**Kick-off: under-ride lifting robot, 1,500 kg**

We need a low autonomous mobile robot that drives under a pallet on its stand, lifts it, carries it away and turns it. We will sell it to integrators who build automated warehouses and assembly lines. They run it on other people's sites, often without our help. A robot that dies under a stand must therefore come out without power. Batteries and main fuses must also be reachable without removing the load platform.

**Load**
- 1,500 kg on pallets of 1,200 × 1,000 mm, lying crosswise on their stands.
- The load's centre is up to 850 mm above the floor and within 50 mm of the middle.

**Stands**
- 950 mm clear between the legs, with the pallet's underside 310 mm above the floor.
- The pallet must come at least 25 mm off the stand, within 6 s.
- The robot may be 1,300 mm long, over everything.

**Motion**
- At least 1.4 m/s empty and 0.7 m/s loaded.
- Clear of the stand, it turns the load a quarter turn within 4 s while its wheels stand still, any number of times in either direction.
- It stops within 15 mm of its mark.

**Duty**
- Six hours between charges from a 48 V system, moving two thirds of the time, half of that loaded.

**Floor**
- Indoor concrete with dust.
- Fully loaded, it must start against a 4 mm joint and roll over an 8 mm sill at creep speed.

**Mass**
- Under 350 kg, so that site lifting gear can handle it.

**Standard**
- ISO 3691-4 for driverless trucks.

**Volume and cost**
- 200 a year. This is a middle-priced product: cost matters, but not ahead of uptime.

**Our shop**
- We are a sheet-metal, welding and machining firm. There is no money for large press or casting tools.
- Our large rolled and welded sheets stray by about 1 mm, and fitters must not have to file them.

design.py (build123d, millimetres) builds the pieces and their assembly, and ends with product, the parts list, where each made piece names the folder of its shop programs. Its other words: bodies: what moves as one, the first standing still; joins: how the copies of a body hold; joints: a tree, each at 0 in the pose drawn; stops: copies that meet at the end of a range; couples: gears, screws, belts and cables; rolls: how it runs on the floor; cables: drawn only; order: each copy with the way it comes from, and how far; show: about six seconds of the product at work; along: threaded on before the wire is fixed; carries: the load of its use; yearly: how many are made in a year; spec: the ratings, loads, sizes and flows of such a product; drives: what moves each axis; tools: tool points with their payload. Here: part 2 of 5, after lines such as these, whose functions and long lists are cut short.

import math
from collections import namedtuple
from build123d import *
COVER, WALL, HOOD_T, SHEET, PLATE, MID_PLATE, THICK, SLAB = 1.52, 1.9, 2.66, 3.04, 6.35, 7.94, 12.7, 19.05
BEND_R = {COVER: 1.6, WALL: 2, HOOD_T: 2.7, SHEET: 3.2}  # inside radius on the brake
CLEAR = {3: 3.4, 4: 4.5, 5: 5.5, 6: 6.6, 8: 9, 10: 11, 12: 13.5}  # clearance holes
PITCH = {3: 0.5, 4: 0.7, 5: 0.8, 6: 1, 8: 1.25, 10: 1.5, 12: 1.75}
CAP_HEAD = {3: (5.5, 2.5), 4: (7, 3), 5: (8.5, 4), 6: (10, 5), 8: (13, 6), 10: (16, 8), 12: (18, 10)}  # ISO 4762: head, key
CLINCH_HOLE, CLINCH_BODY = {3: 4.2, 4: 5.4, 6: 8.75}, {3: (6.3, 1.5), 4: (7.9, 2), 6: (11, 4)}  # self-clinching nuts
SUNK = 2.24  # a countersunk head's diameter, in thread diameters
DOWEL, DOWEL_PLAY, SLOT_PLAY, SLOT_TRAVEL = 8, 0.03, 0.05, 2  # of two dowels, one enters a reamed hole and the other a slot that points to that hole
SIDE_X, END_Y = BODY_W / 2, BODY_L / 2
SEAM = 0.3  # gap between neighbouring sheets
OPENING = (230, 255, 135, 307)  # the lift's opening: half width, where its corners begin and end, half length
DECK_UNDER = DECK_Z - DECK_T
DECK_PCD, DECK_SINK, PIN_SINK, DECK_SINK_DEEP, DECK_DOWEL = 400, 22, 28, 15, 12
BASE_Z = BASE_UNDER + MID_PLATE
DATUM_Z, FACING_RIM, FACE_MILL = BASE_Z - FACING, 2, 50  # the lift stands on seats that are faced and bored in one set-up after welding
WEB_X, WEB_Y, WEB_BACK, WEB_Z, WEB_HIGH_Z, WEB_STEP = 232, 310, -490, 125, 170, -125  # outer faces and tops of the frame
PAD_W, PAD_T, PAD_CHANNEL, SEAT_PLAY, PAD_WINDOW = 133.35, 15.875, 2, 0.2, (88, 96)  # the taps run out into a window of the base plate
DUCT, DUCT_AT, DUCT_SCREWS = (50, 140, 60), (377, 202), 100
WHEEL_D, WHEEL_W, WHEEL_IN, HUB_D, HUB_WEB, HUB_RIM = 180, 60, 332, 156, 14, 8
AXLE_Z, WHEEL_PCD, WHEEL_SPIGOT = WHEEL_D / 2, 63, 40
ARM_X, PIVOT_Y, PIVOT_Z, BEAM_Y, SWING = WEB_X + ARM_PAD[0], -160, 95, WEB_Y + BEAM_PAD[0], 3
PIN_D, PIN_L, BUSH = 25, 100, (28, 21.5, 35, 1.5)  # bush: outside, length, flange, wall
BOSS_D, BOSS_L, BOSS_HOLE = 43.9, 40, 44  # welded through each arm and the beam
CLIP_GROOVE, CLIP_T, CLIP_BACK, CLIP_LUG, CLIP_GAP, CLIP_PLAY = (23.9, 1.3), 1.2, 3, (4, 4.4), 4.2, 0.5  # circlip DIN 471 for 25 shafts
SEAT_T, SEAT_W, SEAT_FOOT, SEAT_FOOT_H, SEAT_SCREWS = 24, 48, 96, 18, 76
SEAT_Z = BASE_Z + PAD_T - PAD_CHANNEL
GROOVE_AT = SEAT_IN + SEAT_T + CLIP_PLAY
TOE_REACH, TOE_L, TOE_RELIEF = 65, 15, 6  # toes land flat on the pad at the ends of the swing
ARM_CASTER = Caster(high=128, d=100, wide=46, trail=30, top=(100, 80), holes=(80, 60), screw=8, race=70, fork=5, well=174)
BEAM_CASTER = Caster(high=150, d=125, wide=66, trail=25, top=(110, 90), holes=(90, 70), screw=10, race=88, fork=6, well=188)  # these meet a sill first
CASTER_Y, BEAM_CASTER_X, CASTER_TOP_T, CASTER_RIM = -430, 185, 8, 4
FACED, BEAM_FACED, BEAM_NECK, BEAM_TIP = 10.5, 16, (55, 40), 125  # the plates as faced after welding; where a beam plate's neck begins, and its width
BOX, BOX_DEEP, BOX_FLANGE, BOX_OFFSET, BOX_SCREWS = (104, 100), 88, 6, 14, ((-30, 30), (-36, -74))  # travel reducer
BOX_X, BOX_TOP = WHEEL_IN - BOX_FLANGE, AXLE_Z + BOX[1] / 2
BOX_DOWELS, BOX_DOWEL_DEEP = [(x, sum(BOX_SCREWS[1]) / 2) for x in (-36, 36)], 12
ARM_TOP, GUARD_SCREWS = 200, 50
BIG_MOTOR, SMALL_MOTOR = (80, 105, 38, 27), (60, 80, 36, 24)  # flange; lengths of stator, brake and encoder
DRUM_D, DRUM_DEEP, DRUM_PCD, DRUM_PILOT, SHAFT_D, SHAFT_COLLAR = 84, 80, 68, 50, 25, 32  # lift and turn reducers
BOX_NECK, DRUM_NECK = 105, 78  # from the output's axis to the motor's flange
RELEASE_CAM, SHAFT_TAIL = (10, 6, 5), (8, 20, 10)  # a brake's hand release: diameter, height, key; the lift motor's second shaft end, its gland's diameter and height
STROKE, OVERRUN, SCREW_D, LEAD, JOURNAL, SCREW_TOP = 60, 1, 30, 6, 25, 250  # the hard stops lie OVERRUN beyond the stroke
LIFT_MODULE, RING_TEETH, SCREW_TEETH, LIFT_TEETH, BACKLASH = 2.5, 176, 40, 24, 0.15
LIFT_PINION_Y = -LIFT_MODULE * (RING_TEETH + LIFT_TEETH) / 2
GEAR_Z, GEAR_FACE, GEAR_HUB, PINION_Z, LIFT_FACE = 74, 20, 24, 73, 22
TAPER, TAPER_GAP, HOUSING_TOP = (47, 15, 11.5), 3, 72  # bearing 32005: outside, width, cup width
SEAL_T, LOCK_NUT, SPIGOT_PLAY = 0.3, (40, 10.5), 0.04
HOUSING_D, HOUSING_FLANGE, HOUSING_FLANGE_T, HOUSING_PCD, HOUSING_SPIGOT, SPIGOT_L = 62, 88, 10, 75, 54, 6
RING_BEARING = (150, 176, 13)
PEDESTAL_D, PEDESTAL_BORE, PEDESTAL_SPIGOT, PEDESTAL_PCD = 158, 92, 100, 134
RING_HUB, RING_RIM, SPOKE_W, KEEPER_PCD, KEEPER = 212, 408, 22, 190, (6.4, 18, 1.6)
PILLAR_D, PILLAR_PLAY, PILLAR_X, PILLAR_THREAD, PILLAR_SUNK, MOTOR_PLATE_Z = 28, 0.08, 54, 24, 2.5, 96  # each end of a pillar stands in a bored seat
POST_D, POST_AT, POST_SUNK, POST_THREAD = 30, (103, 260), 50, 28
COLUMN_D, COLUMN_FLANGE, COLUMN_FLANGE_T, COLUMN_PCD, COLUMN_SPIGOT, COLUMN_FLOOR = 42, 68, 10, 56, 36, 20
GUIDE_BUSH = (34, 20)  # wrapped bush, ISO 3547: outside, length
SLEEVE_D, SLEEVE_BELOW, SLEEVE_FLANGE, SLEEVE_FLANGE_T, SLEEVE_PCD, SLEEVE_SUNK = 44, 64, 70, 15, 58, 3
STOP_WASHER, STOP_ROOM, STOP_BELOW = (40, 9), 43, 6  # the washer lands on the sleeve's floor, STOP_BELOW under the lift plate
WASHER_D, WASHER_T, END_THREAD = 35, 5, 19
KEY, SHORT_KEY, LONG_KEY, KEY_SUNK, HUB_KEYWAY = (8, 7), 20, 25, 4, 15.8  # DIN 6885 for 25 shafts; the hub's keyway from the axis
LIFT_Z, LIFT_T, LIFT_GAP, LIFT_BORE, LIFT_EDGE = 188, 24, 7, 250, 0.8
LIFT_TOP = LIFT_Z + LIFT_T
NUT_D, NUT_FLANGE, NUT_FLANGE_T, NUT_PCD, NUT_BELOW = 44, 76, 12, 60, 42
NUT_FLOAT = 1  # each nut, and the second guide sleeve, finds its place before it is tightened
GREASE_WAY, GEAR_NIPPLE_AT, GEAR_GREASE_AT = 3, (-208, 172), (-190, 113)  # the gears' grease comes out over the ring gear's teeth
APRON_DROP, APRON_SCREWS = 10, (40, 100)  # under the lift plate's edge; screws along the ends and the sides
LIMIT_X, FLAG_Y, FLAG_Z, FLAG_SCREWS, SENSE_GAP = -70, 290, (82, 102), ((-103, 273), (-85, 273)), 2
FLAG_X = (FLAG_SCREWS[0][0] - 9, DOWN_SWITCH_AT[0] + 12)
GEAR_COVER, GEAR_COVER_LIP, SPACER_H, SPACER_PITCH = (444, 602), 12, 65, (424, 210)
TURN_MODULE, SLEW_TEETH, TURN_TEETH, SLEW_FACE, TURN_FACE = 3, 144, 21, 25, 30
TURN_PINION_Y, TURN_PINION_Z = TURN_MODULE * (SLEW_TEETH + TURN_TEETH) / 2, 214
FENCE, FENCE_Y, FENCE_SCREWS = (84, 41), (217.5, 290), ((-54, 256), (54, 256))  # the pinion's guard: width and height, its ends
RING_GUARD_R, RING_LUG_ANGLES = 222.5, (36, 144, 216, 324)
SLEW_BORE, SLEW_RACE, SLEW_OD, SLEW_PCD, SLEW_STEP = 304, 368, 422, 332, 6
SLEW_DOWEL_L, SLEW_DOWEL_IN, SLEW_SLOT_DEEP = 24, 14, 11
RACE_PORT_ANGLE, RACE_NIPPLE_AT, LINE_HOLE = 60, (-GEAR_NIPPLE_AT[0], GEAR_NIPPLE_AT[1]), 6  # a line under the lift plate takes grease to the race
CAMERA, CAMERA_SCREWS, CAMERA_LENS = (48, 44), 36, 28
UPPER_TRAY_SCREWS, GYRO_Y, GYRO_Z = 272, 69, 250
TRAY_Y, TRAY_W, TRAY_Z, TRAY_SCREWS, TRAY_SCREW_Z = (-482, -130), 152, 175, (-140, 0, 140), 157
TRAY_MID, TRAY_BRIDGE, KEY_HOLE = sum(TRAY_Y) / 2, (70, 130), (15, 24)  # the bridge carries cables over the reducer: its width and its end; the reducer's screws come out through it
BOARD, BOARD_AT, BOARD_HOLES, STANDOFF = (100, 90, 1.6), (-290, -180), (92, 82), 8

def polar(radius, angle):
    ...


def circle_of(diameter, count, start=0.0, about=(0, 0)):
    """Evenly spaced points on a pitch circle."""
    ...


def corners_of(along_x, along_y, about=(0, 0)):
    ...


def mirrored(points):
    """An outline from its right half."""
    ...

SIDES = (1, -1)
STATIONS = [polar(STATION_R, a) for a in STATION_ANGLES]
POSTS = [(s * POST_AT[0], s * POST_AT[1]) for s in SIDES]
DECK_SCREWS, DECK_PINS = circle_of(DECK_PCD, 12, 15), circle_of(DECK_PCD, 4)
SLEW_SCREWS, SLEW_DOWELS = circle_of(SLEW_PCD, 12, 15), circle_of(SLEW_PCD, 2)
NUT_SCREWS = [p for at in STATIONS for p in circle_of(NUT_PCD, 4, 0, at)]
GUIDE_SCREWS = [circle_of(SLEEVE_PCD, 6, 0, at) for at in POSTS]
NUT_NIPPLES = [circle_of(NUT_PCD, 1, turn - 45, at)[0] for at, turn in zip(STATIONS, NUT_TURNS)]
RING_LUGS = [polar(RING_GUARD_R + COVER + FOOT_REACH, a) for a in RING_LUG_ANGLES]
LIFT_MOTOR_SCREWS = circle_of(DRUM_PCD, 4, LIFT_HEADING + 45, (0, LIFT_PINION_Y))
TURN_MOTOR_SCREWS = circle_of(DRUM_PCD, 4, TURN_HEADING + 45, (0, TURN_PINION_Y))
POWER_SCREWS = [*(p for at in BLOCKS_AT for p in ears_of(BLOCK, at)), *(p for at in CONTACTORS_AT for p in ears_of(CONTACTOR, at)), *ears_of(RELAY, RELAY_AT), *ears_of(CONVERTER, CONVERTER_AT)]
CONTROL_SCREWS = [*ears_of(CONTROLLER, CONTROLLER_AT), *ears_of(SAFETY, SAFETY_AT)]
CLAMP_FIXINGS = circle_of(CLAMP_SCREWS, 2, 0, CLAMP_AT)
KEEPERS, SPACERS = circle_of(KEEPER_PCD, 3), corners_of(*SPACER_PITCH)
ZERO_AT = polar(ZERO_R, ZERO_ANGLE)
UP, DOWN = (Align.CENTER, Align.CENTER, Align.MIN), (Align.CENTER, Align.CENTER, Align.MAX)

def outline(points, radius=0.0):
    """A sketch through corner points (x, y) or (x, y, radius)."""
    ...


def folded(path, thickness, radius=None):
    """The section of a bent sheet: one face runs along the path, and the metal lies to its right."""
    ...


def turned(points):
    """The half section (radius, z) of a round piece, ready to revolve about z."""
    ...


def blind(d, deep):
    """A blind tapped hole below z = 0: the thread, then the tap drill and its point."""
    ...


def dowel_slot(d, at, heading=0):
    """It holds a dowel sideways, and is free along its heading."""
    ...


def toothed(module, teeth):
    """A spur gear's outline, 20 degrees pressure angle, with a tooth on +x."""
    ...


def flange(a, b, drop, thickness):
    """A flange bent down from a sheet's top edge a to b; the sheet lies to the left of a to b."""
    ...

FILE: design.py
def make_cable_duct():
    """Open above; cables leave between the fingers of its walls."""
    width, length, high = DUCT
    with BuildPart() as duct:
        Box(*DUCT, align=UP)
        with Locations((0, 0, 2)):
            Box(width - 4, length, high, align=UP, mode=Mode.SUBTRACT)
        with Locations((0, 0, high)):
            with GridLocations(0, 20, 1, length // 20 - 1):
                Box(width, 8, high - 12, align=DOWN, mode=Mode.SUBTRACT)
        with GridLocations(0, DUCT_SCREWS, 1, 2):
            Hole(CLEAR[4] / 2)
    return duct.part


# ---------------------------------------------------------------- running gear

def pivoted(points):
    """A thick plate through corner points (along, robot's z), with the hole for its boss at the origin."""
    with BuildPart() as plate:
        extrude(Pos(0, -PIVOT_Z) * outline(points), SLAB / 2, both=True)
        Hole(BOSS_HOLE / 2)
    return plate.part


def pivot_boss_section():
    bore, r, end = PIN_D / 2, BOSS_D / 2, BOSS_L / 2
    return [(bore, -end), (r - 1, -end), (r, 1 - end), (r, end - 1), (r - 1, end), (bore + 0.8, end), (bore, end - 0.8)]


def make_pivot_boss():
    """Welded in from both sides, then reamed; its faces run on the bushes' flanges. Its fit holds the pin against a tilt of 1,090 N m, and a 10 mm sill gives 470."""
    return revolved(pivot_boss_section())


def toe():
    """The keel's corners on one side, from the pivot outward: a relief, and the land that meets the pad."""
    drop, tilt = PIVOT_Z - BASE_Z - PAD_T, math.radians(SWING)
    heel, tip = ((u * math.cos(tilt) + drop * math.sin(tilt), PIVOT_Z + u * math.sin(tilt) - drop * math.cos(tilt)) for u in (TOE_REACH - TOE_L, TOE_REACH))
    return [(heel[0] - 2 * TOE_RELIEF, heel[1] + TOE_RELIEF, 10), heel, tip]


def make_rocker_arm():
    """The pivot lies nearer the drive wheel than the caster, so that the wheel takes two thirds of its load."""
    axle, caster = -PIVOT_Y, CASTER_Y - PIVOT_Y
    on_box, on_caster = BOX_TOP + FACED, ARM_CASTER.high + FACED
    leg, heel = axle - BOX[0] / 2 - 2, caster + ARM_CASTER.top[0] / 2 + CASTER_RIM + 2  # gearbox plate and caster plate are welded on here too, across their ends
    with BuildPart() as arm:
        add(pivoted([(axle + 42, on_box), (axle + 42, ARM_TOP, 5), (axle - 98, ARM_TOP, 20), (axle - 130, 142, 20), (-60, 138, 40), (heel, 157, 40), (caster - 45, 149, 5), (caster - 45, on_caster),
                     (heel, on_caster, 1.5), (heel, 116, 10), (-TOE_REACH - 20, 90, 20), *mirrored(toe()[::-1])[::-1], (leg, AXLE_Z, 20), (leg, on_box, 1.5)]))
        with Locations(*[Pos(axle + s * GUARD_SCREWS / 2, ARM_TOP - PIVOT_Z) * Rot(-90, 0, 0) for s in SIDES]):
            add(blind(5, 11), mode=Mode.SUBTRACT)
    return arm.part


def make_caster_beam():
    """Its ends keep outside the casters' swivel, and their plates lie on top."""
    top = BEAM_CASTER.high + BEAM_FACED - SLAB
    return pivoted(mirrored([*toe(), (TOE_REACH + 24, 104, 30), (BEAM_TIP, 128, 8), (BEAM_TIP, top)]))


GEARBOX_PLATE_X = BOX_X - BOX_DEEP / 2 + 3
GEARBOX_HOLES = [(BOX_X + x - GEARBOX_PLATE_X, y) for x in BOX_SCREWS[1] for y in BOX_SCREWS[0]]
GEARBOX_DOWELS = [(BOX_X + x - GEARBOX_PLATE_X, y) for y, x in BOX_DOWELS]


def gearbox_plate_outline():
    return outline(mirrored([(BOX_DEEP / 2 + 1, s * BOX[0] / 2) for s in SIDES]), 6)


def make_gearbox_plate():
    """Its underside, z = 0, and its holes are cut from the pivot's bore after welding. The face sets the wheel's camber, and the two dowels its toe."""
    with BuildPart() as plate:
        extrude(gearbox_plate_outline(), FACED)
        with Locations(*GEARBOX_HOLES):
            Hole(CLEAR[8] / 2)
        with Locations(GEARBOX_DOWELS[0]):
            Hole((DOWEL + DOWEL_PLAY) / 2)
        extrude(dowel_slot(DOWEL, GEARBOX_DOWELS[1], 90), FACED, dir=(0, 0, 1), mode=Mode.SUBTRACT)
    return plate.part


def caster_plate_outline():
    x, y = (side / 2 + CASTER_RIM for side in ARM_CASTER.top)
    return outline(mirrored([(x, s * y) for s in SIDES]), 6)


def make_caster_plate():
    """Faced with the gearbox plate, and tapped, so that a caster is changed from below through its well."""
    with BuildPart() as plate:
        extrude(caster_plate_outline(), FACED)
        with GridLocations(*ARM_CASTER.holes, 2, 2):
            Hole(ARM_CASTER.screw / 2)
    return plate.part


BEAM_STEP = -BEAM_CASTER.top[0] / 2 - 2  # the faced seat ends here


def beam_plate_outline():
    x, y = (side / 2 + CASTER_RIM for side in BEAM_CASTER.top)
    half = [(x, y, 6), (-x - 10, y, 20), (BEAM_NECK[0] - BEAM_CASTER_X, BEAM_NECK[1] / 2, 6)]
    return outline([*half, *((u, -v, r) for u, v, r in half[::-1])])


def make_beam_plate():
    """The origin is the middle of the caster's seat; the neck, toward -x, is welded on the beam all round."""
    with BuildPart() as plate:
        extrude(Pos(0, 0, BEAM_FACED) * beam_plate_outline(), -SLAB)
        with Locations((BEAM_STEP, 0, 0)):
            Box(2 * BEAM_CASTER.top[0], 2 * BEAM_CASTER.top[1], SLAB, align=(Align.MIN, Align.CENTER, Align.MAX), mode=Mode.SUBTRACT)
        with GridLocations(*BEAM_CASTER.holes, 2, 2):
            Hole(BEAM_CASTER.screw / 2)
    return plate.part


def pivot_seat_outline():
    foot, half = SEAT_Z - PIVOT_Z, SEAT_W / 2
    return outline(mirrored([(SEAT_FOOT / 2, foot, 1), (SEAT_FOOT / 2, foot + SEAT_FOOT_H, 1), (half, foot + SEAT_FOOT_H, 5.8), (half, half, 8)]))


def make_pivot_seat():
    """The origin is the bore's mouth on the side of the arm; y is up."""
    with BuildPart() as seat:
        extrude(pivot_seat_outline(), SEAT_T)
        with Locations(Rot(180, 0, 0)):
            CounterSinkHole(BUSH[0] / 2, BUSH[0] / 2 + BUSH[3], counter_sink_angle=90)
        with Locations(*[Pos(s * SEAT_SCREWS / 2, SEAT_Z - PIVOT_Z, SEAT_T / 2) * Rot(90, 0, 0) for s in SIDES]):
            Hole(CLEAR[10] / 2)
    return seat.part


def pivot_pin_section():
    """Tight in the boss, running in both bushes, with a circlip's groove beyond each seat."""
    run, tight, end, grip = PIN_D / 2 - 0.02, PIN_D / 2 + 0.02, PIN_L / 2, BOSS_L / 2
    floor, far = CLIP_GROOVE[0] / 2, GROOVE_AT + CLIP_GROOVE[1]
    half = [(tight, grip - 0.5), (run, grip), (run, GROOVE_AT), (floor, GROOVE_AT), (floor, far), (run, far), (run, end - 0.8), (run - 0.8, end), (0, end)]
    return [*((r, -z) for r, z in half[::-1]), *half]


def revolved(section):
    with BuildPart() as part:
        revolve(turned(section), Axis.Z)
    return part.part


def make_pivot_pin():
    return revolved(pivot_pin_section())


def make_circlip():
    """As it sits in its groove; it thins toward its lugs."""
    inner, (wide, high) = CLIP_GROOVE[0] / 2, CLIP_LUG
    across = (CLIP_GAP + wide) / 2
    with BuildPart() as clip:
        with BuildSketch() as flat:
            with Locations((0, 0.2 * CLIP_BACK)):
                Circle(inner + 0.8 * CLIP_BACK)
            with Locations(*[(s * across, -0.6 * inner) for s in SIDES]):
                Rectangle(wide, inner + high, align=(Align.CENTER, Align.MAX))
            Circle(inner + high, mode=Mode.INTERSECT)
            Circle(inner, mode=Mode.SUBTRACT)
            Rectangle(CLIP_GAP, inner + 2 * high, align=(Align.CENTER, Align.MAX), mode=Mode.SUBTRACT)
            fillet(flat.vertices(), 0.15 * CLIP_BACK)
            with Locations(*[(s * across, -math.sqrt((inner + high - 2) ** 2 - across ** 2)) for s in SIDES]):
                Circle(1, mode=Mode.SUBTRACT)  # for the pliers
        extrude(amount=CLIP_T)
    return clip.part


def make_pivot_bush():
    outer, length, rim, wall = BUSH
    return revolved([(PIN_D / 2, wall), (rim / 2, wall), (rim / 2, 0), (outer / 2, 0), (outer / 2, wall - length + 0.6), (outer / 2 - 0.2, wall - length), (PIN_D / 2, wall - length)])


def wheel_hub_section():
    outer, inner, bore = HUB_D / 2 + 0.12, HUB_D / 2 - HUB_RIM, WHEEL_SPIGOT / 2
    return [(bore + 1, 0), (outer - 1, 0), (outer, 1), (outer, WHEEL_W - 1), (outer - 1, WHEEL_W), (inner + 1, WHEEL_W), (inner, WHEEL_W - 1), (inner, HUB_WEB + 4), (inner - 4, HUB_WEB), (bore, HUB_WEB), (bore, 1)]


def make_wheel_hub():
    with BuildPart() as hub:
        revolve(turned(wheel_hub_section()), Axis.Z)
        with PolarLocations(WHEEL_PCD / 2, 6):
            Hole(CLEAR[8] / 2)
    return hub.part


def make_tyre():
    return revolved([(HUB_D / 2, 0), (WHEEL_D / 2, 0, 4), (WHEEL_D / 2, WHEEL_W, 4), (HUB_D / 2, WHEEL_W)])


def make_wheel_guard():
    """Lies on the arm's top over the axle and reaches out over the tyre."""
    knee, flap, out = 42, 50, WHEEL_IN + WHEEL_W + 3 - ARM_X
    with BuildPart() as guard:
        extrude(Plane.YZ.offset(SLAB / 2 + 3) * folded([(-knee - flap, COVER - flap), (-knee, COVER), (knee, COVER), (knee + flap, COVER - flap)], COVER), out - SLAB / 2 - 3, dir=(1, 0, 0))
        with BuildSketch():
            with Locations((2.5, 0)):
                Rectangle(SLAB + 5, GUARD_SCREWS + 20)
            with GridLocations(0, GUARD_SCREWS, 1, 2):
                Circle(CLEAR[5] / 2, mode=Mode.SUBTRACT)
        extrude(amount=COVER)
    return guard.part


def make_caster_top(kind=ARM_CASTER):
    """The plate's top is z = 0."""
    with BuildPart() as top:
        with BuildSketch():
            RectangleRounded(*kind.top, 8)
            with Locations(*corners_of(*kind.holes)):
                Circle(CLEAR[kind.screw] / 2, mode=Mode.SUBTRACT)
        extrude(amount=-CASTER_TOP_T)
        Cylinder(kind.race / 2 - 9, 16.9, align=DOWN)
    return top.part


def caster_axle(kind):
    return -kind.trail, 0, kind.d / 2 - kind.high


def make_caster_fork(kind=ARM_CASTER):
    (x, _, z), inner, r = caster_axle(kind), kind.wide / 2 + 1.1, kind.race / 2
    with BuildPart() as fork:
        revolve(turned([(0, -17), (r - 8.95, -17), (r - 8.95, -8.05), (r, -8.05), (r, -23), (0, -23)]), Axis.Z)  # swivel race
        for side in SIDES:
            extrude(Plane.XZ.offset(side * inner) * outline([(16, -21), (-18, -21), (x - 16, z - 2, 12), (x + 4, z - 18, 12), (16, -40)]), kind.fork, dir=(0, -side, 0))
        with Locations(Pos(x, 0, z) * Rot(90, 0, 0)):
            Cylinder(6, 2 * (inner + kind.fork + 4))
        with BuildSketch(Plane.XZ.offset(inner + kind.fork), Plane.XZ.offset(-inner - kind.fork - 6)):
            with Locations((x, z)):
                RegularPolygon(10, 6)
        extrude(amount=6)
    return fork.part


def make_caster_wheels(kind=ARM_CASTER):
    r, half = kind.d / 2, kind.wide / 2
    wheel = [(12, 1), (r, 1, 3), (r, half, 3), (r - 9, half), (r - 9, half + 1), (6.03, half + 1)]
    return revolved([*wheel, *((p[0], -p[1], *p[2:]) for p in reversed(wheel))])


# ---------------------------------------------------------------- bought gearmotors
# A reducer's output turns about z, its face on z = 0; the motor lies along +x. A motor's own axis is z, its plugs on +x.

BOX_INPUT, DRUM_INPUT = 2 - BOX_DEEP / 2, -DRUM_DEEP / 2
ROTOR_SHAFT = 16


def motor_square(size):
    with BuildSketch() as square:
        Rectangle(size, size)
        chamfer(square.vertices(), size / 10)
    return square.face()


def travel_case(hand):
    inlet = Plane((0, hand * BOX_OFFSET, BOX_INPUT), x_dir=(0, 1, 0), z_dir=(1, 0, 0))
    with BuildPart() as case:
        Box(*BOX, BOX_DEEP, align=DOWN)
        chamfer(case.edges().filter_by(Axis.Z), 8)
        with Locations(inlet):
            Cylinder(34, BOX_NECK, align=UP)
        extrude(inlet.offset(BOX_NECK) * motor_square(BIG_MOTOR[0]), -25)
        revolve(turned([(0, 0), (40.1, 0), (40.1, -8.1), (20.05, -8.1), (20.05, -16), (41, -16), (41, -72), (12.55, -72), (12.55, -82.1), (0, -82.1)]), Axis.Z, mode=Mode.SUBTRACT)
        with Locations(inlet):
            Cylinder(ROTOR_SHAFT / 2 + 0.05, BOX_NECK, align=UP, mode=Mode.SUBTRACT)
        with Locations(*[Pos(x, hand * BOX[1] / 2, z) * Rot(-90 * hand, 0, 0) for x in BOX_SCREWS[0] for z in BOX_SCREWS[1]]):
            Cylinder(8 / 2, 14, align=DOWN, mode=Mode.SUBTRACT)
        with Locations(*[Pos(x, hand * BOX[1] / 2, z) * Rot(-90 * hand, 0, 0) for x, z in BOX_DOWELS]):
            Cylinder(DOWEL / 2, BOX_DOWEL_DEEP, align=DOWN, mode=Mode.SUBTRACT)
    return case.part


def make_right_reducer():
    return travel_case(1)


def make_left_reducer():
    return travel_case(-1)


def make_travel_output():
    spigot, crown = WHEEL_SPIGOT / 2 - 0.02, BOX_INPUT + 8
    with BuildPart() as output:
        revolve(turned([(0, BOX_FLANGE + 12), (spigot - 1, BOX_FLANGE + 12), (spigot, BOX_FLANGE + 11), (spigot, BOX_FLANGE), (40, BOX_FLANGE), (40, -8), (20, -8), (20, crown + 12), (38, crown + 12), (38, crown), (12.5, crown), (12.5, -82), (0, -82)]), Axis.Z)
        with PolarLocations(WHEEL_PCD / 2, 6):
            Hole(8 / 2, 2 * BOX_FLANGE)
    return output.part


def drum_case(motor):
    inlet = Plane((0, 0, DRUM_INPUT), x_dir=(0, 1, 0), z_dir=(1, 0, 0))
    with BuildPart() as case:
        Cylinder(DRUM_D / 2, DRUM_DEEP, align=DOWN)
        chamfer(case.edges().sort_by(Axis.Z)[0], 4)
        Cylinder(DRUM_PILOT / 2 - 0.02, 4, align=UP)
        with Locations(inlet):
            Cylinder(26, DRUM_NECK, align=UP)
        extrude(inlet.offset(DRUM_NECK) * motor_square(motor[0]), -20)
        revolve(turned([(0, 4), (SHAFT_COLLAR / 2 + 0.05, 4), (SHAFT_COLLAR / 2 + 0.05, -19.9), (36, -19.9), (36, -66), (10.05, -66), (10.05, -76.1), (0, -76.1)]), Axis.Z, mode=Mode.SUBTRACT)
        with Locations(inlet):
            Cylinder(ROTOR_SHAFT / 2 + 0.05, DRUM_NECK, align=UP, mode=Mode.SUBTRACT)
        with PolarLocations(DRUM_PCD / 2, 4, 45):
            Cylinder(6 / 2, 15, align=DOWN, mode=Mode.SUBTRACT)
    return case.part


def make_lift_reducer():
    return drum_case(BIG_MOTOR)


def make_turn_reducer():
    return drum_case(SMALL_MOTOR)


def keyway(d, middle, length=SHORT_KEY):
    """A closed keyway in a shaft along z, open toward +x."""
    with BuildPart() as slot:
        with BuildSketch(Plane.YZ.offset(d / 2 - KEY_SUNK)):
            with Locations((0, middle)):
                SlotOverall(length, KEY[0], rotation=90)
        extrude(amount=KEY[1])
    return slot.part


def drum_output(collar, face, key):
    """The pinion's seat begins at the collar; DIN 6885 keyway, and M8 in the end."""
    r, end, crown = SHAFT_D / 2 - 0.005, collar + face - 0.2, DRUM_INPUT + 7
    with BuildPart() as output:
        revolve(turned([(0, end), (r - 0.5, end), (r, end - 0.5), (r, collar), (SHAFT_COLLAR / 2, collar), (SHAFT_COLLAR / 2, -20), (34, -20), (34, crown), (10, crown), (10, -76), (0, -76)]), Axis.Z)
        add(keyway(SHAFT_D, collar + face / 2, key), mode=Mode.SUBTRACT)
        with Locations((0, 0, end)):
            Cylinder(8 / 2, END_THREAD, align=DOWN, mode=Mode.SUBTRACT)
    return output.part


LIFT_FACE_Z = MOTOR_PLATE_Z + MID_PLATE
LIFT_COLLAR, TURN_COLLAR = LIFT_FACE_Z - PINION_Z - LIFT_FACE, TURN_PINION_Z - LIFT_Z


def make_lift_output():
    return drum_output(LIFT_COLLAR, LIFT_FACE, SHORT_KEY)


def make_turn_output():
    return drum_output(TURN_COLLAR, TURN_FACE, LONG_KEY)


def make_stator(motor=BIG_MOTOR):
    size, length = motor[:2]
    with BuildPart() as stator:
        extrude(motor_square(size), length)
        with Locations((0, 0, length / 2)):
            with PolarLocations(size / 2, 4):
                with GridLocations(0, size / 6, 1, 4):
                    Box(4, 3, length - 24, mode=Mode.SUBTRACT)  # cooling grooves
            Cylinder(size / 4 + 0.5, length - 20, mode=Mode.SUBTRACT)
        Hole(ROTOR_SHAFT / 2 + 0.05)
    return stator.part


def make_brake(motor=BIG_MOTOR, side=1, up=0.0):
    """Its hand release lies on the plugs' side (1) or the opposite one (-1), and so far up from the middle."""
    size, start, length, _ = motor
    with BuildPart() as brake:
        extrude(Pos(0, 0, start) * motor_square(size), length)
        with Locations((0, 0, start + length / 2)):
            Cylinder(size / 3 + 1, 4.4, mode=Mode.SUBTRACT)  # the friction disc's room
            Hole(ROTOR_SHAFT / 2 + 0.5)
            with Locations((size / 2 + 6, -size / 5, 0)):
                Box(14, 20, 26)  # plug for power and brake
        across, high, key = RELEASE_CAM  # a quarter turn of the cam lifts the armature, and it stays there past centre
        face = Plane((side * size / 2, up, start + length / 2), z_dir=(side, 0, 0))
        with Locations(face):
            Cylinder(across / 2, 2 * high)
        with BuildSketch(face.offset(high)):
            RegularPolygon(key / 2, 6, major_radius=False)
        extrude(amount=-key, mode=Mode.SUBTRACT)
    return brake.part


def make_encoder(motor=BIG_MOTOR):
    size, start, length = motor[0], motor[1] + motor[2], motor[3]
    with BuildPart() as encoder:
        extrude(Pos(0, 0, start) * motor_square(size - 2), length)
        chamfer(encoder.edges().group_by(Axis.Z)[-1], 3)
        with Locations((0, 0, start)):
            Cylinder(size / 4 + 2, length - 6, align=UP, mode=Mode.SUBTRACT)
        with Locations((size / 2 + 5, size / 5, start + 10)):
            Box(14, 14, 18)  # plug
    return encoder.part


MOTOR_END = sum(BIG_MOTOR[1:])


def make_lift_encoder():
    """The motor's shaft passes through it, to a gland for the hand drive's flexible shaft."""
    shaft, gland, high = SHAFT_TAIL
    with BuildPart() as encoder:
        add(make_encoder())
        with Locations((0, 0, MOTOR_END)):
            Cylinder(gland / 2, high, align=UP)
        Hole(shaft / 2 + 0.1)
    return encoder.part


def make_rotor(motor=BIG_MOTOR, neck=BOX_NECK):
    """From the hypoid pinion past the magnets and the brake disc to the code disc."""
    size, stator, brake, _ = motor
    r, disc, code = ROTOR_SHAFT / 2, stator + brake / 2, stator + brake + 8
    return revolved([(0, 20 - neck), (5.5, 20 - neck), (7, 40 - neck), (r, 42 - neck), (r, 10.1), (size / 4, 10.1), (size / 4, stator - 10.1), (r, stator - 10.1), (r, disc - 2), (size / 3, disc - 2), (size / 3, disc + 2),
                     (r, disc + 2), (r, code), (size / 4, code), (size / 4, code + 2), (0, code + 2)])


def make_lift_rotor():
    with BuildPart() as rotor:
        add(make_rotor(BIG_MOTOR, DRUM_NECK))
        Cylinder(SHAFT_TAIL[0] / 2, MOTOR_END + SHAFT_TAIL[2] - 1, align=UP)
    return rotor.part


# ---------------------------------------------------------------- lift

SHOULDER_TOP = HOUSING_TOP - SEAL_T - TAPER[1]  # the two cups' backs lie on both sides of this shoulder
SHOULDER_LOW = SHOULDER_TOP - TAPER_GAP
LOCK_NUT_TOP = SHOULDER_LOW - TAPER[1]
GEAR_TOP, SCREW_END = HOUSING_TOP + GEAR_HUB, LOCK_NUT_TOP - LOCK_NUT[1] - 0.7


def screw_housing_section():
    bore, foot, spigot, rim, top = TAPER[0] / 2 - 0.025, DATUM_Z - SPIGOT_L, (HOUSING_SPIGOT - SPIGOT_PLAY) / 2, HOUSING_FLANGE / 2, DATUM_Z + HOUSING_FLANGE_T
    return [(bore + 0.6, foot), (spigot - 0.6, foot), (spigot, foot + 0.6), (spigot, DATUM_Z), (rim - 0.5, DATUM_Z), (rim, DATUM_Z + 0.5), (rim, top - 0.5), (rim - 0.5, top), (HOUSING_D / 2, top), (HOUSING_D / 2, HOUSING_TOP - 1),
            (HOUSING_D / 2 - 1, HOUSING_TOP), (bore + 0.6, HOUSING_TOP), (bore, HOUSING_TOP - 0.6), (bore, SHOULDER_TOP), (bore - 3, SHOULDER_TOP), (bore - 3, SHOULDER_LOW), (bore, SHOULDER_LOW), (bore, foot + 0.6)]


def make_screw_housing():
    with BuildPart() as housing:
        revolve(turned(screw_housing_section()), Axis.Z)
        with PolarLocations(HOUSING_PCD / 2, 4, 45):
            Hole(6 / 2)
    return housing.part


def make_bearing_cup():
    return revolved([(19.2, 0), (TAPER[0] / 2, 0, 0.6), (TAPER[0] / 2, TAPER[2]), (22.5, TAPER[2])])


def make_bearing_cone():
    """The inner ring, with its rollers and cage as one cone"""
    return revolved([(JOURNAL / 2, 0.5), (17, 0.5), (17, 1.5), (19.59, 1.5), (22.46, TAPER[2]), (18, TAPER[2] + 1.5), (18, TAPER[1]), (JOURNAL / 2, TAPER[1], 0.6)])


def make_bearing_cap():
    """Shuts a housing's bore against the floor's dust; its closed face is z = 0."""
    r = TAPER[0] / 2 + 0.15  # its rubber jacket is oversize; the steel cup inside it is left out
    return revolved([(0, 0), (r, 0), (r, 6), (r - 0.5, 7), (r - 1.2, 7), (r - 1.2, 1.2), (0, 1.2)])


def make_bearing_seal():
    """A Nilos ring, clamped on the upper cone at z = 0; its lip runs on the cup's face."""
    lip, r = TAPER[2] - TAPER[1] + 0.05, TAPER[0] / 2 - 0.3
    return revolved([(JOURNAL / 2 + 0.05, 0), (18.5, 0), (r - SEAL_T, -1.5), (r - SEAL_T, lip), (r, lip), (r, -1.3), (18.55, SEAL_T), (JOURNAL / 2 + 0.05, SEAL_T)])


def make_lock_nut():
    """GUK M25 x 1.5; it bears with z = 0. Its nylon ring locks it wherever it is set, and a pin socket turns it from below."""
    r, high = LOCK_NUT[0] / 2, LOCK_NUT[1]
    with BuildPart() as nut:
        revolve(turned([(JOURNAL / 2, 0), (16, 0), (r, -2), (r, 3 - high), (17, 3 - high), (17, -high, 1.5), (JOURNAL / 2, -high)]), Axis.Z)
        with PolarLocations(r, 4):
            Box(5, 5, 2 * high, mode=Mode.SUBTRACT)
    return nut.part

def make_lift_screw():
    r, end = JOURNAL / 2, SCREW_END
    with BuildPart() as screw:
        revolve(turned([(0, end), (r - 1, end), (r, end + 1), (r, GEAR_TOP), (17, GEAR_TOP), (17, GEAR_TOP + 5), (SCREW_D / 2, GEAR_TOP + 5), (SCREW_D / 2, SCREW_TOP - 3), (SCREW_D / 2 - 3, SCREW_TOP), (0, SCREW_TOP)]), Axis.Z)
        add(keyway(JOURNAL, HOUSING_TOP + GEAR_HUB / 2), mode=Mode.SUBTRACT)
    return screw.part


def make_lift_nut():
    """The lift plate lies on its flange at z = 0."""
    r = NUT_D / 2 - 0.03
    with BuildPart() as nut:
        revolve(turned([(SCREW_D / 2, LIFT_T), (r - 1, LIFT_T), (r, LIFT_T - 1), (r, 0), (NUT_FLANGE / 2, 0), (NUT_FLANGE / 2, -NUT_FLANGE_T), (r, -NUT_FLANGE_T), (r, -NUT_BELOW), (SCREW_D / 2, -NUT_BELOW)]), Axis.Z)
        with PolarLocations(NUT_PCD / 2, 4):
            Hole(6 / 2)
        with PolarLocations(NUT_PCD / 2, 1, -45):  # the grease way: down into the flange, then in to the thread
            Cylinder(GREASE_WAY / 2, (NUT_FLANGE_T + GREASE_WAY) / 2 + 1, align=DOWN, mode=Mode.SUBTRACT)
            with Locations(Pos(0, 0, -NUT_FLANGE_T / 2) * Rot(0, -90, 0)):
                Cylinder(GREASE_WAY / 2 - 0.25, NUT_PCD / 2, align=UP, mode=Mode.SUBTRACT)
    return nut.part


def make_grease_nipple():
    """DIN 71412 C, M6; its head points to +x."""
    with BuildPart() as nipple:
        with BuildSketch():
            RegularPolygon(9 / 2, 6, major_radius=False, rotation=30)
        extrude(amount=12.5)
        Cylinder(6 / 2, 5.5, align=DOWN)
        with Locations(Pos(0, 0, 8) * Rot(0, 90, 0)):
            add(revolved([(0, 0), (3, 0), (3, 4.5), (2.45, 5.9), (2.45, 7.3), (3.25, 8.3), (3.25, 9.4), (1.6, 12), (0, 12)]))
        with Locations((0, 0, 8)):
            Cylinder(1.25, 13.5, align=DOWN, mode=Mode.SUBTRACT)
    return nipple.part


def make_straight_nipple():
    """DIN 71412 A, M6."""
    with BuildPart() as nipple:
        Cylinder(6 / 2, 5.5, align=DOWN)
        chamfer(nipple.edges().group_by(Axis.Z)[0], 0.6)
        with BuildSketch():
            RegularPolygon(7 / 2, 6, major_radius=False, rotation=30)
        extrude(amount=3)
        revolve(turned([(0, 3), (3, 3), (2.45, 4.4), (2.45, 5.8), (3.25, 6.8), (3.25, 7.9), (1.6, 10.5), (0, 10.5)]), Axis.Z)
        with Locations((0, 0, 10.5)):
            Cylinder(1, 1, mode=Mode.SUBTRACT)
            with Locations((0, 0, -0.9)):
                Sphere(0.9)  # the ball that closes it
        with Locations((0, 0, 3)):
            Cylinder(1.25, 8.5, align=DOWN, mode=Mode.SUBTRACT)
    return nipple.part


ELBOW_AXIS, ELBOW_REACH, GREASE_LINE = 12, 18.5, 4


def make_grease_elbow():
    """Push-in fitting, M6; the line goes in from +x."""
    with BuildPart() as elbow:
        with BuildSketch():
            RegularPolygon(10 / 2, 6, major_radius=False)
        extrude(amount=4)
        Cylinder(6 / 2, 5, align=DOWN)
        Cylinder(4.75, ELBOW_AXIS + 5.5, align=UP)
        with Locations(Pos(0, 0, ELBOW_AXIS) * Rot(0, 90, 0)):
            Cylinder(4.5, ELBOW_REACH, align=UP)
            Cylinder(GREASE_LINE / 2 + 0.1, ELBOW_REACH, align=UP, mode=Mode.SUBTRACT)
        with Locations((0, 0, ELBOW_AXIS)):
            Cylinder(1.4, ELBOW_AXIS + 5, align=DOWN, mode=Mode.SUBTRACT)
    return elbow.part


def make_key(length=SHORT_KEY):
    """DIN 6885 A, as it lies in a shaft along z; its underside is x = 0."""
    with BuildPart() as key:
        with BuildSketch(Plane.YZ):
            SlotOverall(length, KEY[0], rotation=90)
        extrude(amount=KEY[1])
        chamfer(key.edges().group_by(Axis.X)[-1], 0.3)
    return key.part


GEAR_BOSS = 36


def keyed_gear(module, teeth, face, bore, boss=0.0):
    """Teeth from z = 0 to face; a boss stands out on both sides."""
    with BuildPart() as gear:
        extrude(toothed(module, teeth), face)
        if boss:
            with Locations((0, 0, -boss)):
                Cylinder(GEAR_BOSS / 2, face + 2 * boss, align=UP)
        Hole(bore / 2)
        chamfer(gear.edges().filter_by(GeomType.CIRCLE).filter_by(lambda e: abs(e.radius - bore / 2) < 1e-3), 0.6)
        with Locations((HUB_KEYWAY / 2, 0, 0)):
            Box(HUB_KEYWAY, KEY[0], 4 * face, mode=Mode.SUBTRACT)
    return gear.part


def make_screw_gear():
    return keyed_gear(LIFT_MODULE, SCREW_TEETH, GEAR_FACE, JOURNAL, (GEAR_HUB - GEAR_FACE) / 2)


def make_lift_pinion():
    return keyed_gear(LIFT_MODULE, LIFT_TEETH, LIFT_FACE, SHAFT_D)


def make_turn_pinion():
    return keyed_gear(TURN_MODULE, TURN_TEETH, TURN_FACE, SHAFT_D)


def ring_gear_windows():
    with BuildSketch() as windows:
        Circle(RING_RIM / 2)
        Circle(RING_HUB / 2, mode=Mode.SUBTRACT)
        for k in range(3):
            Rectangle(2 * RING_RIM, SPOKE_W, rotation=60 * k, mode=Mode.SUBTRACT)
        fillet(windows.vertices(), 14)
    return windows.sketch


RING_LIP = RING_BEARING[1] - 7


def make_ring_gear():
    with BuildPart() as gear:
        extrude(toothed(LIFT_MODULE, RING_TEETH), SLAB)
        extrude(ring_gear_windows(), SLAB, dir=(0, 0, 1), mode=Mode.SUBTRACT)
        seat, deep = RING_BEARING[1] / 2, RING_BEARING[2]
        revolve(turned([(0, 0), (seat + 0.6, 0), (seat, 0.6), (seat, deep), (RING_LIP / 2, deep), (RING_LIP / 2, SLAB), (0, SLAB)]), Axis.Z, mode=Mode.SUBTRACT)
        with Locations(*KEEPERS):
            Hole(6 / 2)
    return gear.part


def make_keeper():
    """A large washer that holds the bearing in the ring gear."""
    bore, outer, thick = KEEPER
    return revolved([(bore / 2, 0), (outer / 2, 0), (outer / 2, thick), (bore / 2, thick)])


def race(inner, outer, height, ball, track, is_inner):
    """One ring of a ball bearing; the row of balls is drawn as a bead on the inner one"""
    with BuildPart() as ring:
        with BuildSketch(Plane.XZ):
            with Locations(((inner + outer) / 2, height / 2)):
                Rectangle(outer - inner, height)
            with Locations(track):
                Circle(ball / 2 + (0 if is_inner else 0.04), mode=Mode.ADD if is_inner else Mode.SUBTRACT)
        revolve(axis=Axis.Z)
    return ring.part


RING_TRACK = (sum(RING_BEARING[:2]) / 4, RING_BEARING[2] / 2)


def make_ring_bearing_inner():
    return race(RING_BEARING[0] / 2, RING_TRACK[0] - 2, RING_BEARING[2], 6.5, RING_TRACK, True)


def make_ring_bearing_outer():
    return race(RING_TRACK[0] + 2, RING_BEARING[1] / 2, RING_BEARING[2], 6.5, RING_TRACK, False)


CAMERA_PLATE_Z = GEAR_Z + RING_BEARING[2]


def pedestal_section():
    bore, spigot, body, seat, foot = PEDESTAL_BORE / 2, (PEDESTAL_SPIGOT - SPIGOT_PLAY) / 2, PEDESTAL_D / 2, RING_BEARING[0] / 2, DATUM_Z - SPIGOT_L
    return [(bore + 0.5, foot), (spigot - 0.6, foot), (spigot, foot + 0.6), (spigot, DATUM_Z), (body - 0.5, DATUM_Z), (body, DATUM_Z + 0.5), (body, GEAR_Z), (seat, GEAR_Z), (seat, CAMERA_PLATE_Z - 1), (seat - 1, CAMERA_PLATE_Z),
            (bore + 0.5, CAMERA_PLATE_Z), (bore, CAMERA_PLATE_Z - 0.5), (bore, foot + 0.5)]


def make_pedestal():
    with BuildPart() as pedestal:
        revolve(turned(pedestal_section()), Axis.Z)
        with PolarLocations(PEDESTAL_PCD / 2, 6):
            Hole(CLEAR[6] / 2)
    return pedestal.part


def camera_holes():
    with BuildSketch() as holes:
        Circle(CAMERA_LENS / 2 + 1)
        with GridLocations(CAMERA_SCREWS, CAMERA_SCREWS, 2, 2):
            Circle(CLEAR[3] / 2)
    return holes.sketch


def make_camera_plate():
    """Carries the floor camera and keeps the ring gear's bearing on its seat."""
    with BuildPart() as plate:
        with BuildSketch():
            Circle(PEDESTAL_D / 2)
            add(camera_holes(), mode=Mode.SUBTRACT)
            with PolarLocations(PEDESTAL_PCD / 2, 6):
                Circle(CLEAR[6] / 2, mode=Mode.SUBTRACT)
        extrude(amount=SHEET)
    return plate.part


PILLAR_H = MOTOR_PLATE_Z - BASE_Z + 2 * PILLAR_SUNK


def pillar_section():
    r, h = (PILLAR_D - PILLAR_PLAY) / 2, PILLAR_H
    return [(0, 0), (r - 0.6, 0), (r, 0.6), (r, h - 0.6), (r - 0.6, h), (0, h)]


def make_motor_pillar():
    with BuildPart() as pillar:
        revolve(turned(pillar_section()), Axis.Z)
        with Locations(Rot(180, 0, 0), Pos(0, 0, PILLAR_H)):
            add(blind(8, PILLAR_THREAD), mode=Mode.SUBTRACT)
    return pillar.part


def motor_plate_outline():
    return outline(mirrored([(36, -48), (PILLAR_X + 19, -16), (PILLAR_X + 19, 16), (36, 48)]), 10)


MOTOR_PLATE_SEATS, MOTOR_PLATE_SUNK = circle_of(2 * PILLAR_X, 2), [(x, y - LIFT_PINION_Y) for x, y in LIFT_MOTOR_SCREWS]


def make_motor_plate():
    """The origin lies on the lift pinion's axis. The pilot's bore and the pillars' seats fix the centre distance."""
    with BuildPart() as plate:
        extrude(motor_plate_outline(), MID_PLATE)
        Hole(DRUM_PILOT / 2)
        with Locations(*[Pos(*p) * Rot(180, 0, 0) for p in MOTOR_PLATE_SEATS]):
            CounterBoreHole(CLEAR[8] / 2, PILLAR_D / 2, PILLAR_SUNK)
        with Locations(*[Pos(*p) * Rot(180, 0, 0) for p in MOTOR_PLATE_SUNK]):
            CounterSinkHole(CLEAR[6] / 2, SUNK * 6 / 2, counter_sink_angle=90)
    return plate.part


GEAR_COVER_Z = BASE_Z + SPACER_H


def make_spacer():
    with BuildPart() as spacer:
        with BuildSketch():
            RegularPolygon(8 / 2, 6, major_radius=False)
        extrude(amount=SPACER_H)
        Cylinder(5 / 2, 6, align=DOWN)
        with Locations((0, 0, SPACER_H)):
            Hole(5 / 2, 10)
    return spacer.part


def make_gear_cover():
    """Keeps fingers and cables out of the lift's gears; it goes on over the nuts and the floor camera."""
    half, length = GEAR_COVER[0] / 2, GEAR_COVER[1]
    with BuildPart() as cover:
        extrude(Plane.XZ * folded(mirrored([(half, GEAR_COVER_LIP), (half, 0)]), COVER), length / 2, both=True)
        with BuildSketch():
            with Locations((0, 0), *STATIONS):
                Circle(NUT_FLANGE / 2 + 2)
            with Locations(*POSTS):
                Circle(COLUMN_D / 2 + 2)
            with Locations(*SPACERS):
                Circle(CLEAR[5] / 2)
            for d, spots in ((4, CLAMP_FIXINGS), (6, [GEAR_GREASE_AT])):
                with Locations(*spots):
                    Circle(CLINCH_HOLE[d] / 2)
            add(Pos(0, LIFT_PINION_Y) * offset(motor_plate_outline(), 2, mode=Mode.PRIVATE))
            with Locations((0, -length / 2)):
                Rectangle(2 * PILLAR_X - 22, 20)
            with Locations((sum(FLAG_X) / 2, FLAG_Y - SHEET / 2)):
                RectangleRounded(FLAG_X[1] - FLAG_X[0] + 8, 9, 2)
        extrude(amount=COVER, mode=Mode.SUBTRACT)
    return cover.part


COLUMN_TOP = LIFT_Z - SLEEVE_BELOW - OVERRUN  # the lift's lower stop
POST_TOP = LIFT_Z - STOP_BELOW + STROKE + OVERRUN  # the washer here is its upper stop
POST_FOOT = COLUMN_TOP - POST_SUNK  # a screw from below draws the post onto the column's floor


def guide_column_section():
    rim, r, bore, spigot = COLUMN_FLANGE / 2, COLUMN_D / 2, POST_D / 2 - 0.015, (COLUMN_SPIGOT - SPIGOT_PLAY) / 2
    h, floor, hole, sink = COLUMN_TOP - DATUM_Z, POST_FOOT - DATUM_Z, CLEAR[12] / 2, CAP_HEAD[12][0] / 2 + 1
    return [(sink, -SPIGOT_L), (spigot - 0.6, -SPIGOT_L), (spigot, 0.6 - SPIGOT_L), (spigot, 0), (rim - 0.5, 0), (rim, 0.5), (rim, COLUMN_FLANGE_T - 0.5), (rim - 0.5, COLUMN_FLANGE_T), (r + 1.5, COLUMN_FLANGE_T),
            (r, COLUMN_FLANGE_T + 1.5), (r, h - 0.6), (r - 0.6, h), (bore + 1, h), (bore, h - 1), (bore, floor), (hole, floor), (hole, floor - COLUMN_FLOOR), (sink, floor - COLUMN_FLOOR)]


def make_guide_column():
    with BuildPart() as column:
        revolve(turned(guide_column_section()), Axis.Z)
        with PolarLocations(COLUMN_PCD / 2, 6):
            Hole(CLEAR[6] / 2)
    return column.part


def make_guide_post():
    """Its top is z = 0; M12 in both ends."""
    r, foot = POST_D / 2, POST_FOOT - POST_TOP
    return revolved([(0, foot + POST_THREAD), (6, foot + POST_THREAD), (6, foot), (r - 1, foot), (r, foot + 1), (r, -1), (r - 1, 0), (6, 0), (6, -POST_THREAD), (0, -POST_THREAD)])


def guide_sleeve_section():
    """z = 0 is the lift plate's underside. Its foot and the floor of its recess are the lift's stops."""
    bore, r, rim, room, under = GUIDE_BUSH[0] / 2, SLEEVE_D / 2, (SLEEVE_FLANGE - SPIGOT_PLAY) / 2, STOP_ROOM / 2, SLEEVE_SUNK - SLEEVE_FLANGE_T
    return [(bore + 0.5, -SLEEVE_BELOW), (r - 0.6, -SLEEVE_BELOW), (r, 0.6 - SLEEVE_BELOW), (r, under - 1.5), (r + 1.5, under), (rim - 0.5, under), (rim, under + 0.5), (rim, SLEEVE_SUNK - 0.6), (rim - 0.6, SLEEVE_SUNK),
            (room + 0.5, SLEEVE_SUNK), (room, SLEEVE_SUNK - 0.5), (room, -STOP_BELOW), (bore + 0.5, -STOP_BELOW), (bore, -STOP_BELOW - 0.5), (bore, 0.5 - SLEEVE_BELOW)]


def make_guide_sleeve():
    with BuildPart() as sleeve:
        revolve(turned(guide_sleeve_section()), Axis.Z)
        with PolarLocations(SLEEVE_PCD / 2, 6):
            Hole(6 / 2)
    return sleeve.part


def make_guide_bush():
    bore, r, length = POST_D / 2 + 0.03, GUIDE_BUSH[0] / 2, GUIDE_BUSH[1]
    return revolved([(bore + 0.4, 0), (r - 0.4, 0), (r, 1), (r, length - 1), (r - 0.4, length), (bore + 0.4, length), (bore, length - 0.4), (bore, 0.4)])


def washer_section(outer, thick, d):
    """Countersunk for a screw of diameter d."""
    r, bore, sink = outer / 2, CLEAR[d] / 2, SUNK * d / 2
    return [(bore, 0), (r, 0), (r, thick - 1), (r - 1, thick), (sink, thick), (bore, thick - sink + bore)]


def make_end_washer():
    return revolved(washer_section(WASHER_D, WASHER_T, 8))


def make_stop_washer():
    return revolved(washer_section(*STOP_WASHER, 12))


LIFT_HALF = (OPENING[0] - LIFT_GAP, OPENING[3] - LIFT_GAP)
LIFT_CORNERS = [(OPENING[2] - 2, LIFT_HALF[1]), (LIFT_HALF[0], OPENING[1] - 4)]
LIFT_SIDE = [*LIFT_CORNERS, *((x, -y) for x, y in LIFT_CORNERS[::-1])]


def lift_plate_outline():
    return outline(mirrored(LIFT_SIDE), 20)


def apron_screws(*sides):
    """Places on the lift plate's edge, z pointing outward; z = 0 is its underside."""
    ends, along = APRON_SCREWS
    spots = [*(((LIFT_HALF[0], s * along), (1, 0)) for s in SIDES), *(((ends, s * LIFT_HALF[1]), (0, s)) for s in SIDES)]
    return [Plane((side * x, side * y, LIFT_T / 2), z_dir=(side * i, side * j, 0)).location for side in sides for (x, y), (i, j) in spots]


LIFT_SINK = 7  # depth of the counterbores for M6
LIFT_M6 = [(6 + NUT_FLOAT, NUT_SCREWS + GUIDE_SCREWS[1]), (CLEAR[6], TURN_MOTOR_SCREWS + GUIDE_SCREWS[0])]
LIFT_M5 = [*FLAG_SCREWS, *FENCE_SCREWS, *RING_LUGS, *circle_of(UPPER_TRAY_SCREWS, 2)]
LIFT_BORES = [(NUT_D + NUT_FLOAT, STATIONS), (DRUM_PILOT, [(0, TURN_PINION_Y)])]
SLEEVE_SEATS = list(zip((SLEEVE_FLANGE, SLEEVE_FLANGE + NUT_FLOAT), POSTS))
NIPPLE_THREAD, APRON_THREAD = 9, 9
LINE_NIPPLES, RACE_LINE_AT = [GEAR_NIPPLE_AT, RACE_NIPPLE_AT], polar(SLEW_BORE / 2 - ELBOW_AXIS, RACE_PORT_ANGLE)


def make_lift_plate():
    with BuildPart() as plate:
        extrude(lift_plate_outline(), LIFT_T)
        for d, spots in [(LIFT_BORE, [(0, 0)]), *LIFT_BORES]:
            with Locations(*spots):
                Hole(d / 2)
        for d, spot in SLEEVE_SEATS:
            with Locations(Pos(*spot) * Rot(180, 0, 0)):
                CounterBoreHole(STOP_ROOM / 2, d / 2, SLEEVE_SUNK)
        chamfer(plate.edges().group_by(Axis.Z)[0], LIFT_EDGE)
        for d, spots in [(10, SLEW_SCREWS), (DOWEL + DOWEL_PLAY, SLEW_DOWELS[:1]), (6, LINE_NIPPLES), (LINE_HOLE, [RACE_LINE_AT]), (5, LIFT_M5), (4, CLAMP_FIXINGS), (12, [ZERO_AT])]:
            with Locations(*spots):
                Hole(d / 2)
        extrude(Pos(0, 0, LIFT_T) * dowel_slot(DOWEL, SLEW_DOWELS[1]), SLEW_SLOT_DEEP, dir=(0, 0, -1), mode=Mode.SUBTRACT)
        with Locations(*[(x, y, LIFT_T) for x, y in NUT_NIPPLES]):
            CounterBoreHole((6 - PITCH[6]) / 2, 6 / 2, NIPPLE_THREAD)
        with Locations(*apron_screws(*SIDES)):
            add(blind(4, APRON_THREAD), mode=Mode.SUBTRACT)
        for d, spots in LIFT_M6:
            with Locations(*[(x, y, LIFT_T) for x, y in spots]):
                CounterBoreHole(d / 2, 5.5, LIFT_SINK)
    return plate.part


def make_apron():
    """Half of a band round the lift plate. It stays down in the covers' opening through the whole stroke, so that no gap opens there."""
    with BuildPart() as apron:
        extrude(Pos(0, 0, -APRON_DROP) * folded([(SEAM, LIFT_HALF[1]), *LIFT_SIDE, (SEAM, -LIFT_HALF[1])][::-1], COVER), APRON_DROP + LIFT_T)
        with Locations(*apron_screws(1)):
            Cylinder(CLEAR[4] / 2, 4 * COVER, mode=Mode.SUBTRACT)
    return apron.part


def make_limit_flag():
    """Hangs under the lift plate; its foot trips the two limit switches and the deck-down switch, and its stem passes beside them."""
    right, y = FLAG_SCREWS[1]
    with BuildPart() as flag:
        extrude(Plane.YZ.offset(FLAG_X[0]) * folded([(y - 9, LIFT_Z), (FLAG_Y, LIFT_Z), (FLAG_Y, FLAG_Z[0])], SHEET), FLAG_X[1] - FLAG_X[0], dir=(1, 0, 0))
        with Locations((right + 9, FLAG_Y, FLAG_Z[1])):
            Box(80, 80, 100, align=(Align.MIN, Align.CENTER, Align.MIN), mode=Mode.SUBTRACT)
            Box(24, 10, LIFT_Z - 10 - FLAG_Z[1], align=UP, mode=Mode.SUBTRACT)
        with Locations(*FLAG_SCREWS):
            Hole(CLEAR[5] / 2, LIFT_Z + 1)
    return flag.part


# ---------------------------------------------------------------- turntable

SLEW_H = DECK_UNDER - LIFT_TOP - SLEW_STEP  # height of each ring
SLEW_SINK, RACE_THREAD = 11, 7
RACE_PORT = Plane((*polar(SLEW_BORE / 2, RACE_PORT_ANGLE), (SLEW_H + SLEW_STEP) / 2), x_dir=(0, 0, -1), z_dir=(*polar(-1, RACE_PORT_ANGLE), 0)).location
MESH_PORT = Plane((0, FENCE_Y[1], SLEW_STEP + SLEW_FACE / 2), z_dir=(0, 1, 0)).location  # in the pinion guard's back


def make_slewing_inner():
    with BuildPart() as ring:
        add(race(SLEW_BORE / 2, SLEW_RACE / 2 - 0.5, SLEW_H, 14, (SLEW_RACE / 2, (SLEW_H + SLEW_STEP) / 2), True))
        with Locations(*[(x, y, SLEW_H) for x, y in SLEW_SCREWS]):
            CounterBoreHole(CLEAR[10] / 2, 8.5, SLEW_SINK)
        with Locations(*SLEW_DOWELS):
            Cylinder(DOWEL / 2, SLEW_DOWEL_IN, align=UP, mode=Mode.SUBTRACT)
        with Locations(RACE_PORT):
            CounterBoreHole(GREASE_WAY / 2, 6 / 2, RACE_THREAD, (SLEW_RACE - SLEW_BORE) / 2)
    return ring.part


def make_slewing_outer():
    with BuildPart() as ring:
        extrude(toothed(TURN_MODULE, SLEW_TEETH), SLEW_FACE)
        Hole(SLEW_OD / 2 - 5)
        add(race(SLEW_RACE / 2 + 0.5, SLEW_OD / 2, SLEW_H, 14, (SLEW_RACE / 2, (SLEW_H - SLEW_STEP) / 2), False))
        with Locations(*[(x, y, SLEW_H) for x, y in DECK_SCREWS]):
            Hole(12 / 2, 26)
        with Locations(*[(x, y, SLEW_H) for x, y in DECK_PINS[::2]]):
            Hole(DECK_DOWEL / 2, 15)
    return ring.part


def make_pinion_guard():
    """A hood over the turn pinion, closed at the back; the ring guard is welded to both its sides. A nipple in the back lays grease on the passing teeth."""
    (half, high), (front, back), (foot, _) = (FENCE[0] / 2, FENCE[1]), FENCE_Y, FENCE_SCREWS[1]
    inside = half - COVER - BEND_R[COVER] - SEAM
    with BuildPart() as guard:
        extrude(Plane.XZ.offset(-front) * folded(mirrored([(-foot - 8, COVER), (-half, COVER), (-half, high)]), COVER), back - front - 4 * COVER, dir=(0, 1, 0))
        with Locations((0, front, 0)):
            Box(4 * foot, 20, 10, mode=Mode.SUBTRACT)  # the feet begin behind the ring guard
        add(flange((inside, back, high), (-inside, back, high), high - SEAM, COVER))
        with Locations(*FENCE_SCREWS):
            Hole(CLEAR[5] / 2, 2 * COVER)
        with Locations(MESH_PORT):
            Hole(CLINCH_HOLE[6] / 2, 2 * COVER)
    return guard.part


RING_GUARD_GAP = math.degrees(math.asin(FENCE[0] / 2 / RING_GUARD_R))  # to each side of the pinion


def make_ring_guard():
    """Covers the slewing ring's teeth from the lift plate up to 3 under the deck."""
    with BuildPart() as guard:
        section = turned([(RING_GUARD_R, SEAM), (RING_GUARD_R + COVER, SEAM), (RING_GUARD_R + COVER, FENCE[1]), (RING_GUARD_R, FENCE[1])])
        revolve(Rot(0, 0, 90 + RING_GUARD_GAP) * section, Axis.Z, 360 - 2 * RING_GUARD_GAP)
    return guard.part


GYRO_SCREWS = [(s * 18, GYRO_Y) for s in SIDES]


def make_camera_tray():
    """Bridges the lift plate's bore; its tongue rises to carry the inertial sensor."""
    rise, half = GYRO_Z - LIFT_TOP, 35
    with BuildPart() as tray:
        with BuildSketch():
            RectangleRounded(UPPER_TRAY_SCREWS + 18, 2 * half, 8)
            add(camera_holes(), mode=Mode.SUBTRACT)
            with PolarLocations(UPPER_TRAY_SCREWS / 2, 2):
                Circle(CLEAR[5] / 2, mode=Mode.SUBTRACT)
        extrude(amount=SHEET)
        extrude(Plane.YZ * folded([(half - 1, SHEET), (GYRO_Y - 19, SHEET), (GYRO_Y - 19, rise), (GYRO_Y + 10, rise)], SHEET), 27, both=True)
        with Locations(*GYRO_SCREWS):
            Hole(CLEAR[3] / 2, 2 * rise)
    return tray.part


# ---------------------------------------------------------------- trays and stands

def tray(side, holes):
    """A shelf outside a side web, over the rocker; holes: diameter and places."""
    path = [(side * (WEB_X + TRAY_W), TRAY_Z), (side * WEB_X, TRAY_Z), (side * WEB_X, TRAY_SCREW_Z - 10)]
    with BuildPart() as part:
        extrude(Plane.XZ.offset(-TRAY_Y[0]) * folded(path[::-side], SHEET), TRAY_BRIDGE[1] - TRAY_Y[0], dir=(0, 1, 0))
        with Locations((side * (WEB_X + TRAY_BRIDGE[0] + TRAY_W / 2), TRAY_Y[1], TRAY_Z)):
            Box(TRAY_W, END_Y, 4 * SHEET, align=(Align.CENTER, Align.MIN, Align.CENTER), mode=Mode.SUBTRACT)
        fillet(part.edges().filter_by(Axis.Z).filter_by(lambda e: abs(e.center().X) > WEB_X + 20), 8)
        with Locations(*[Pos(side * WEB_X, TRAY_MID + y, TRAY_SCREW_Z) * Rot(0, 90, 0) for y in TRAY_SCREWS]):
            Hole(CLEAR[5] / 2, 2 * SHEET)
        with BuildSketch(Plane.XY.offset(TRAY_Z)):
            for d, spots in holes.items():
                with Locations(*spots):
                    Circle(d / 2)
            with Locations(*[(side * (GEARBOX_PLATE_X + x), y) for x, y in GEARBOX_HOLES]):
                SlotOverall(KEY_HOLE[1], KEY_HOLE[0], rotation=90)
        extrude(amount=-SHEET, mode=Mode.SUBTRACT)
    return part.part


def make_power_tray():
    return tray(1, {CLINCH_HOLE[4]: POWER_SCREWS})


def make_control_tray():
    return tray(-1, {CLINCH_HOLE[4]: CONTROL_SCREWS, 3: corners_of(*BOARD_HOLES, BOARD_AT)})
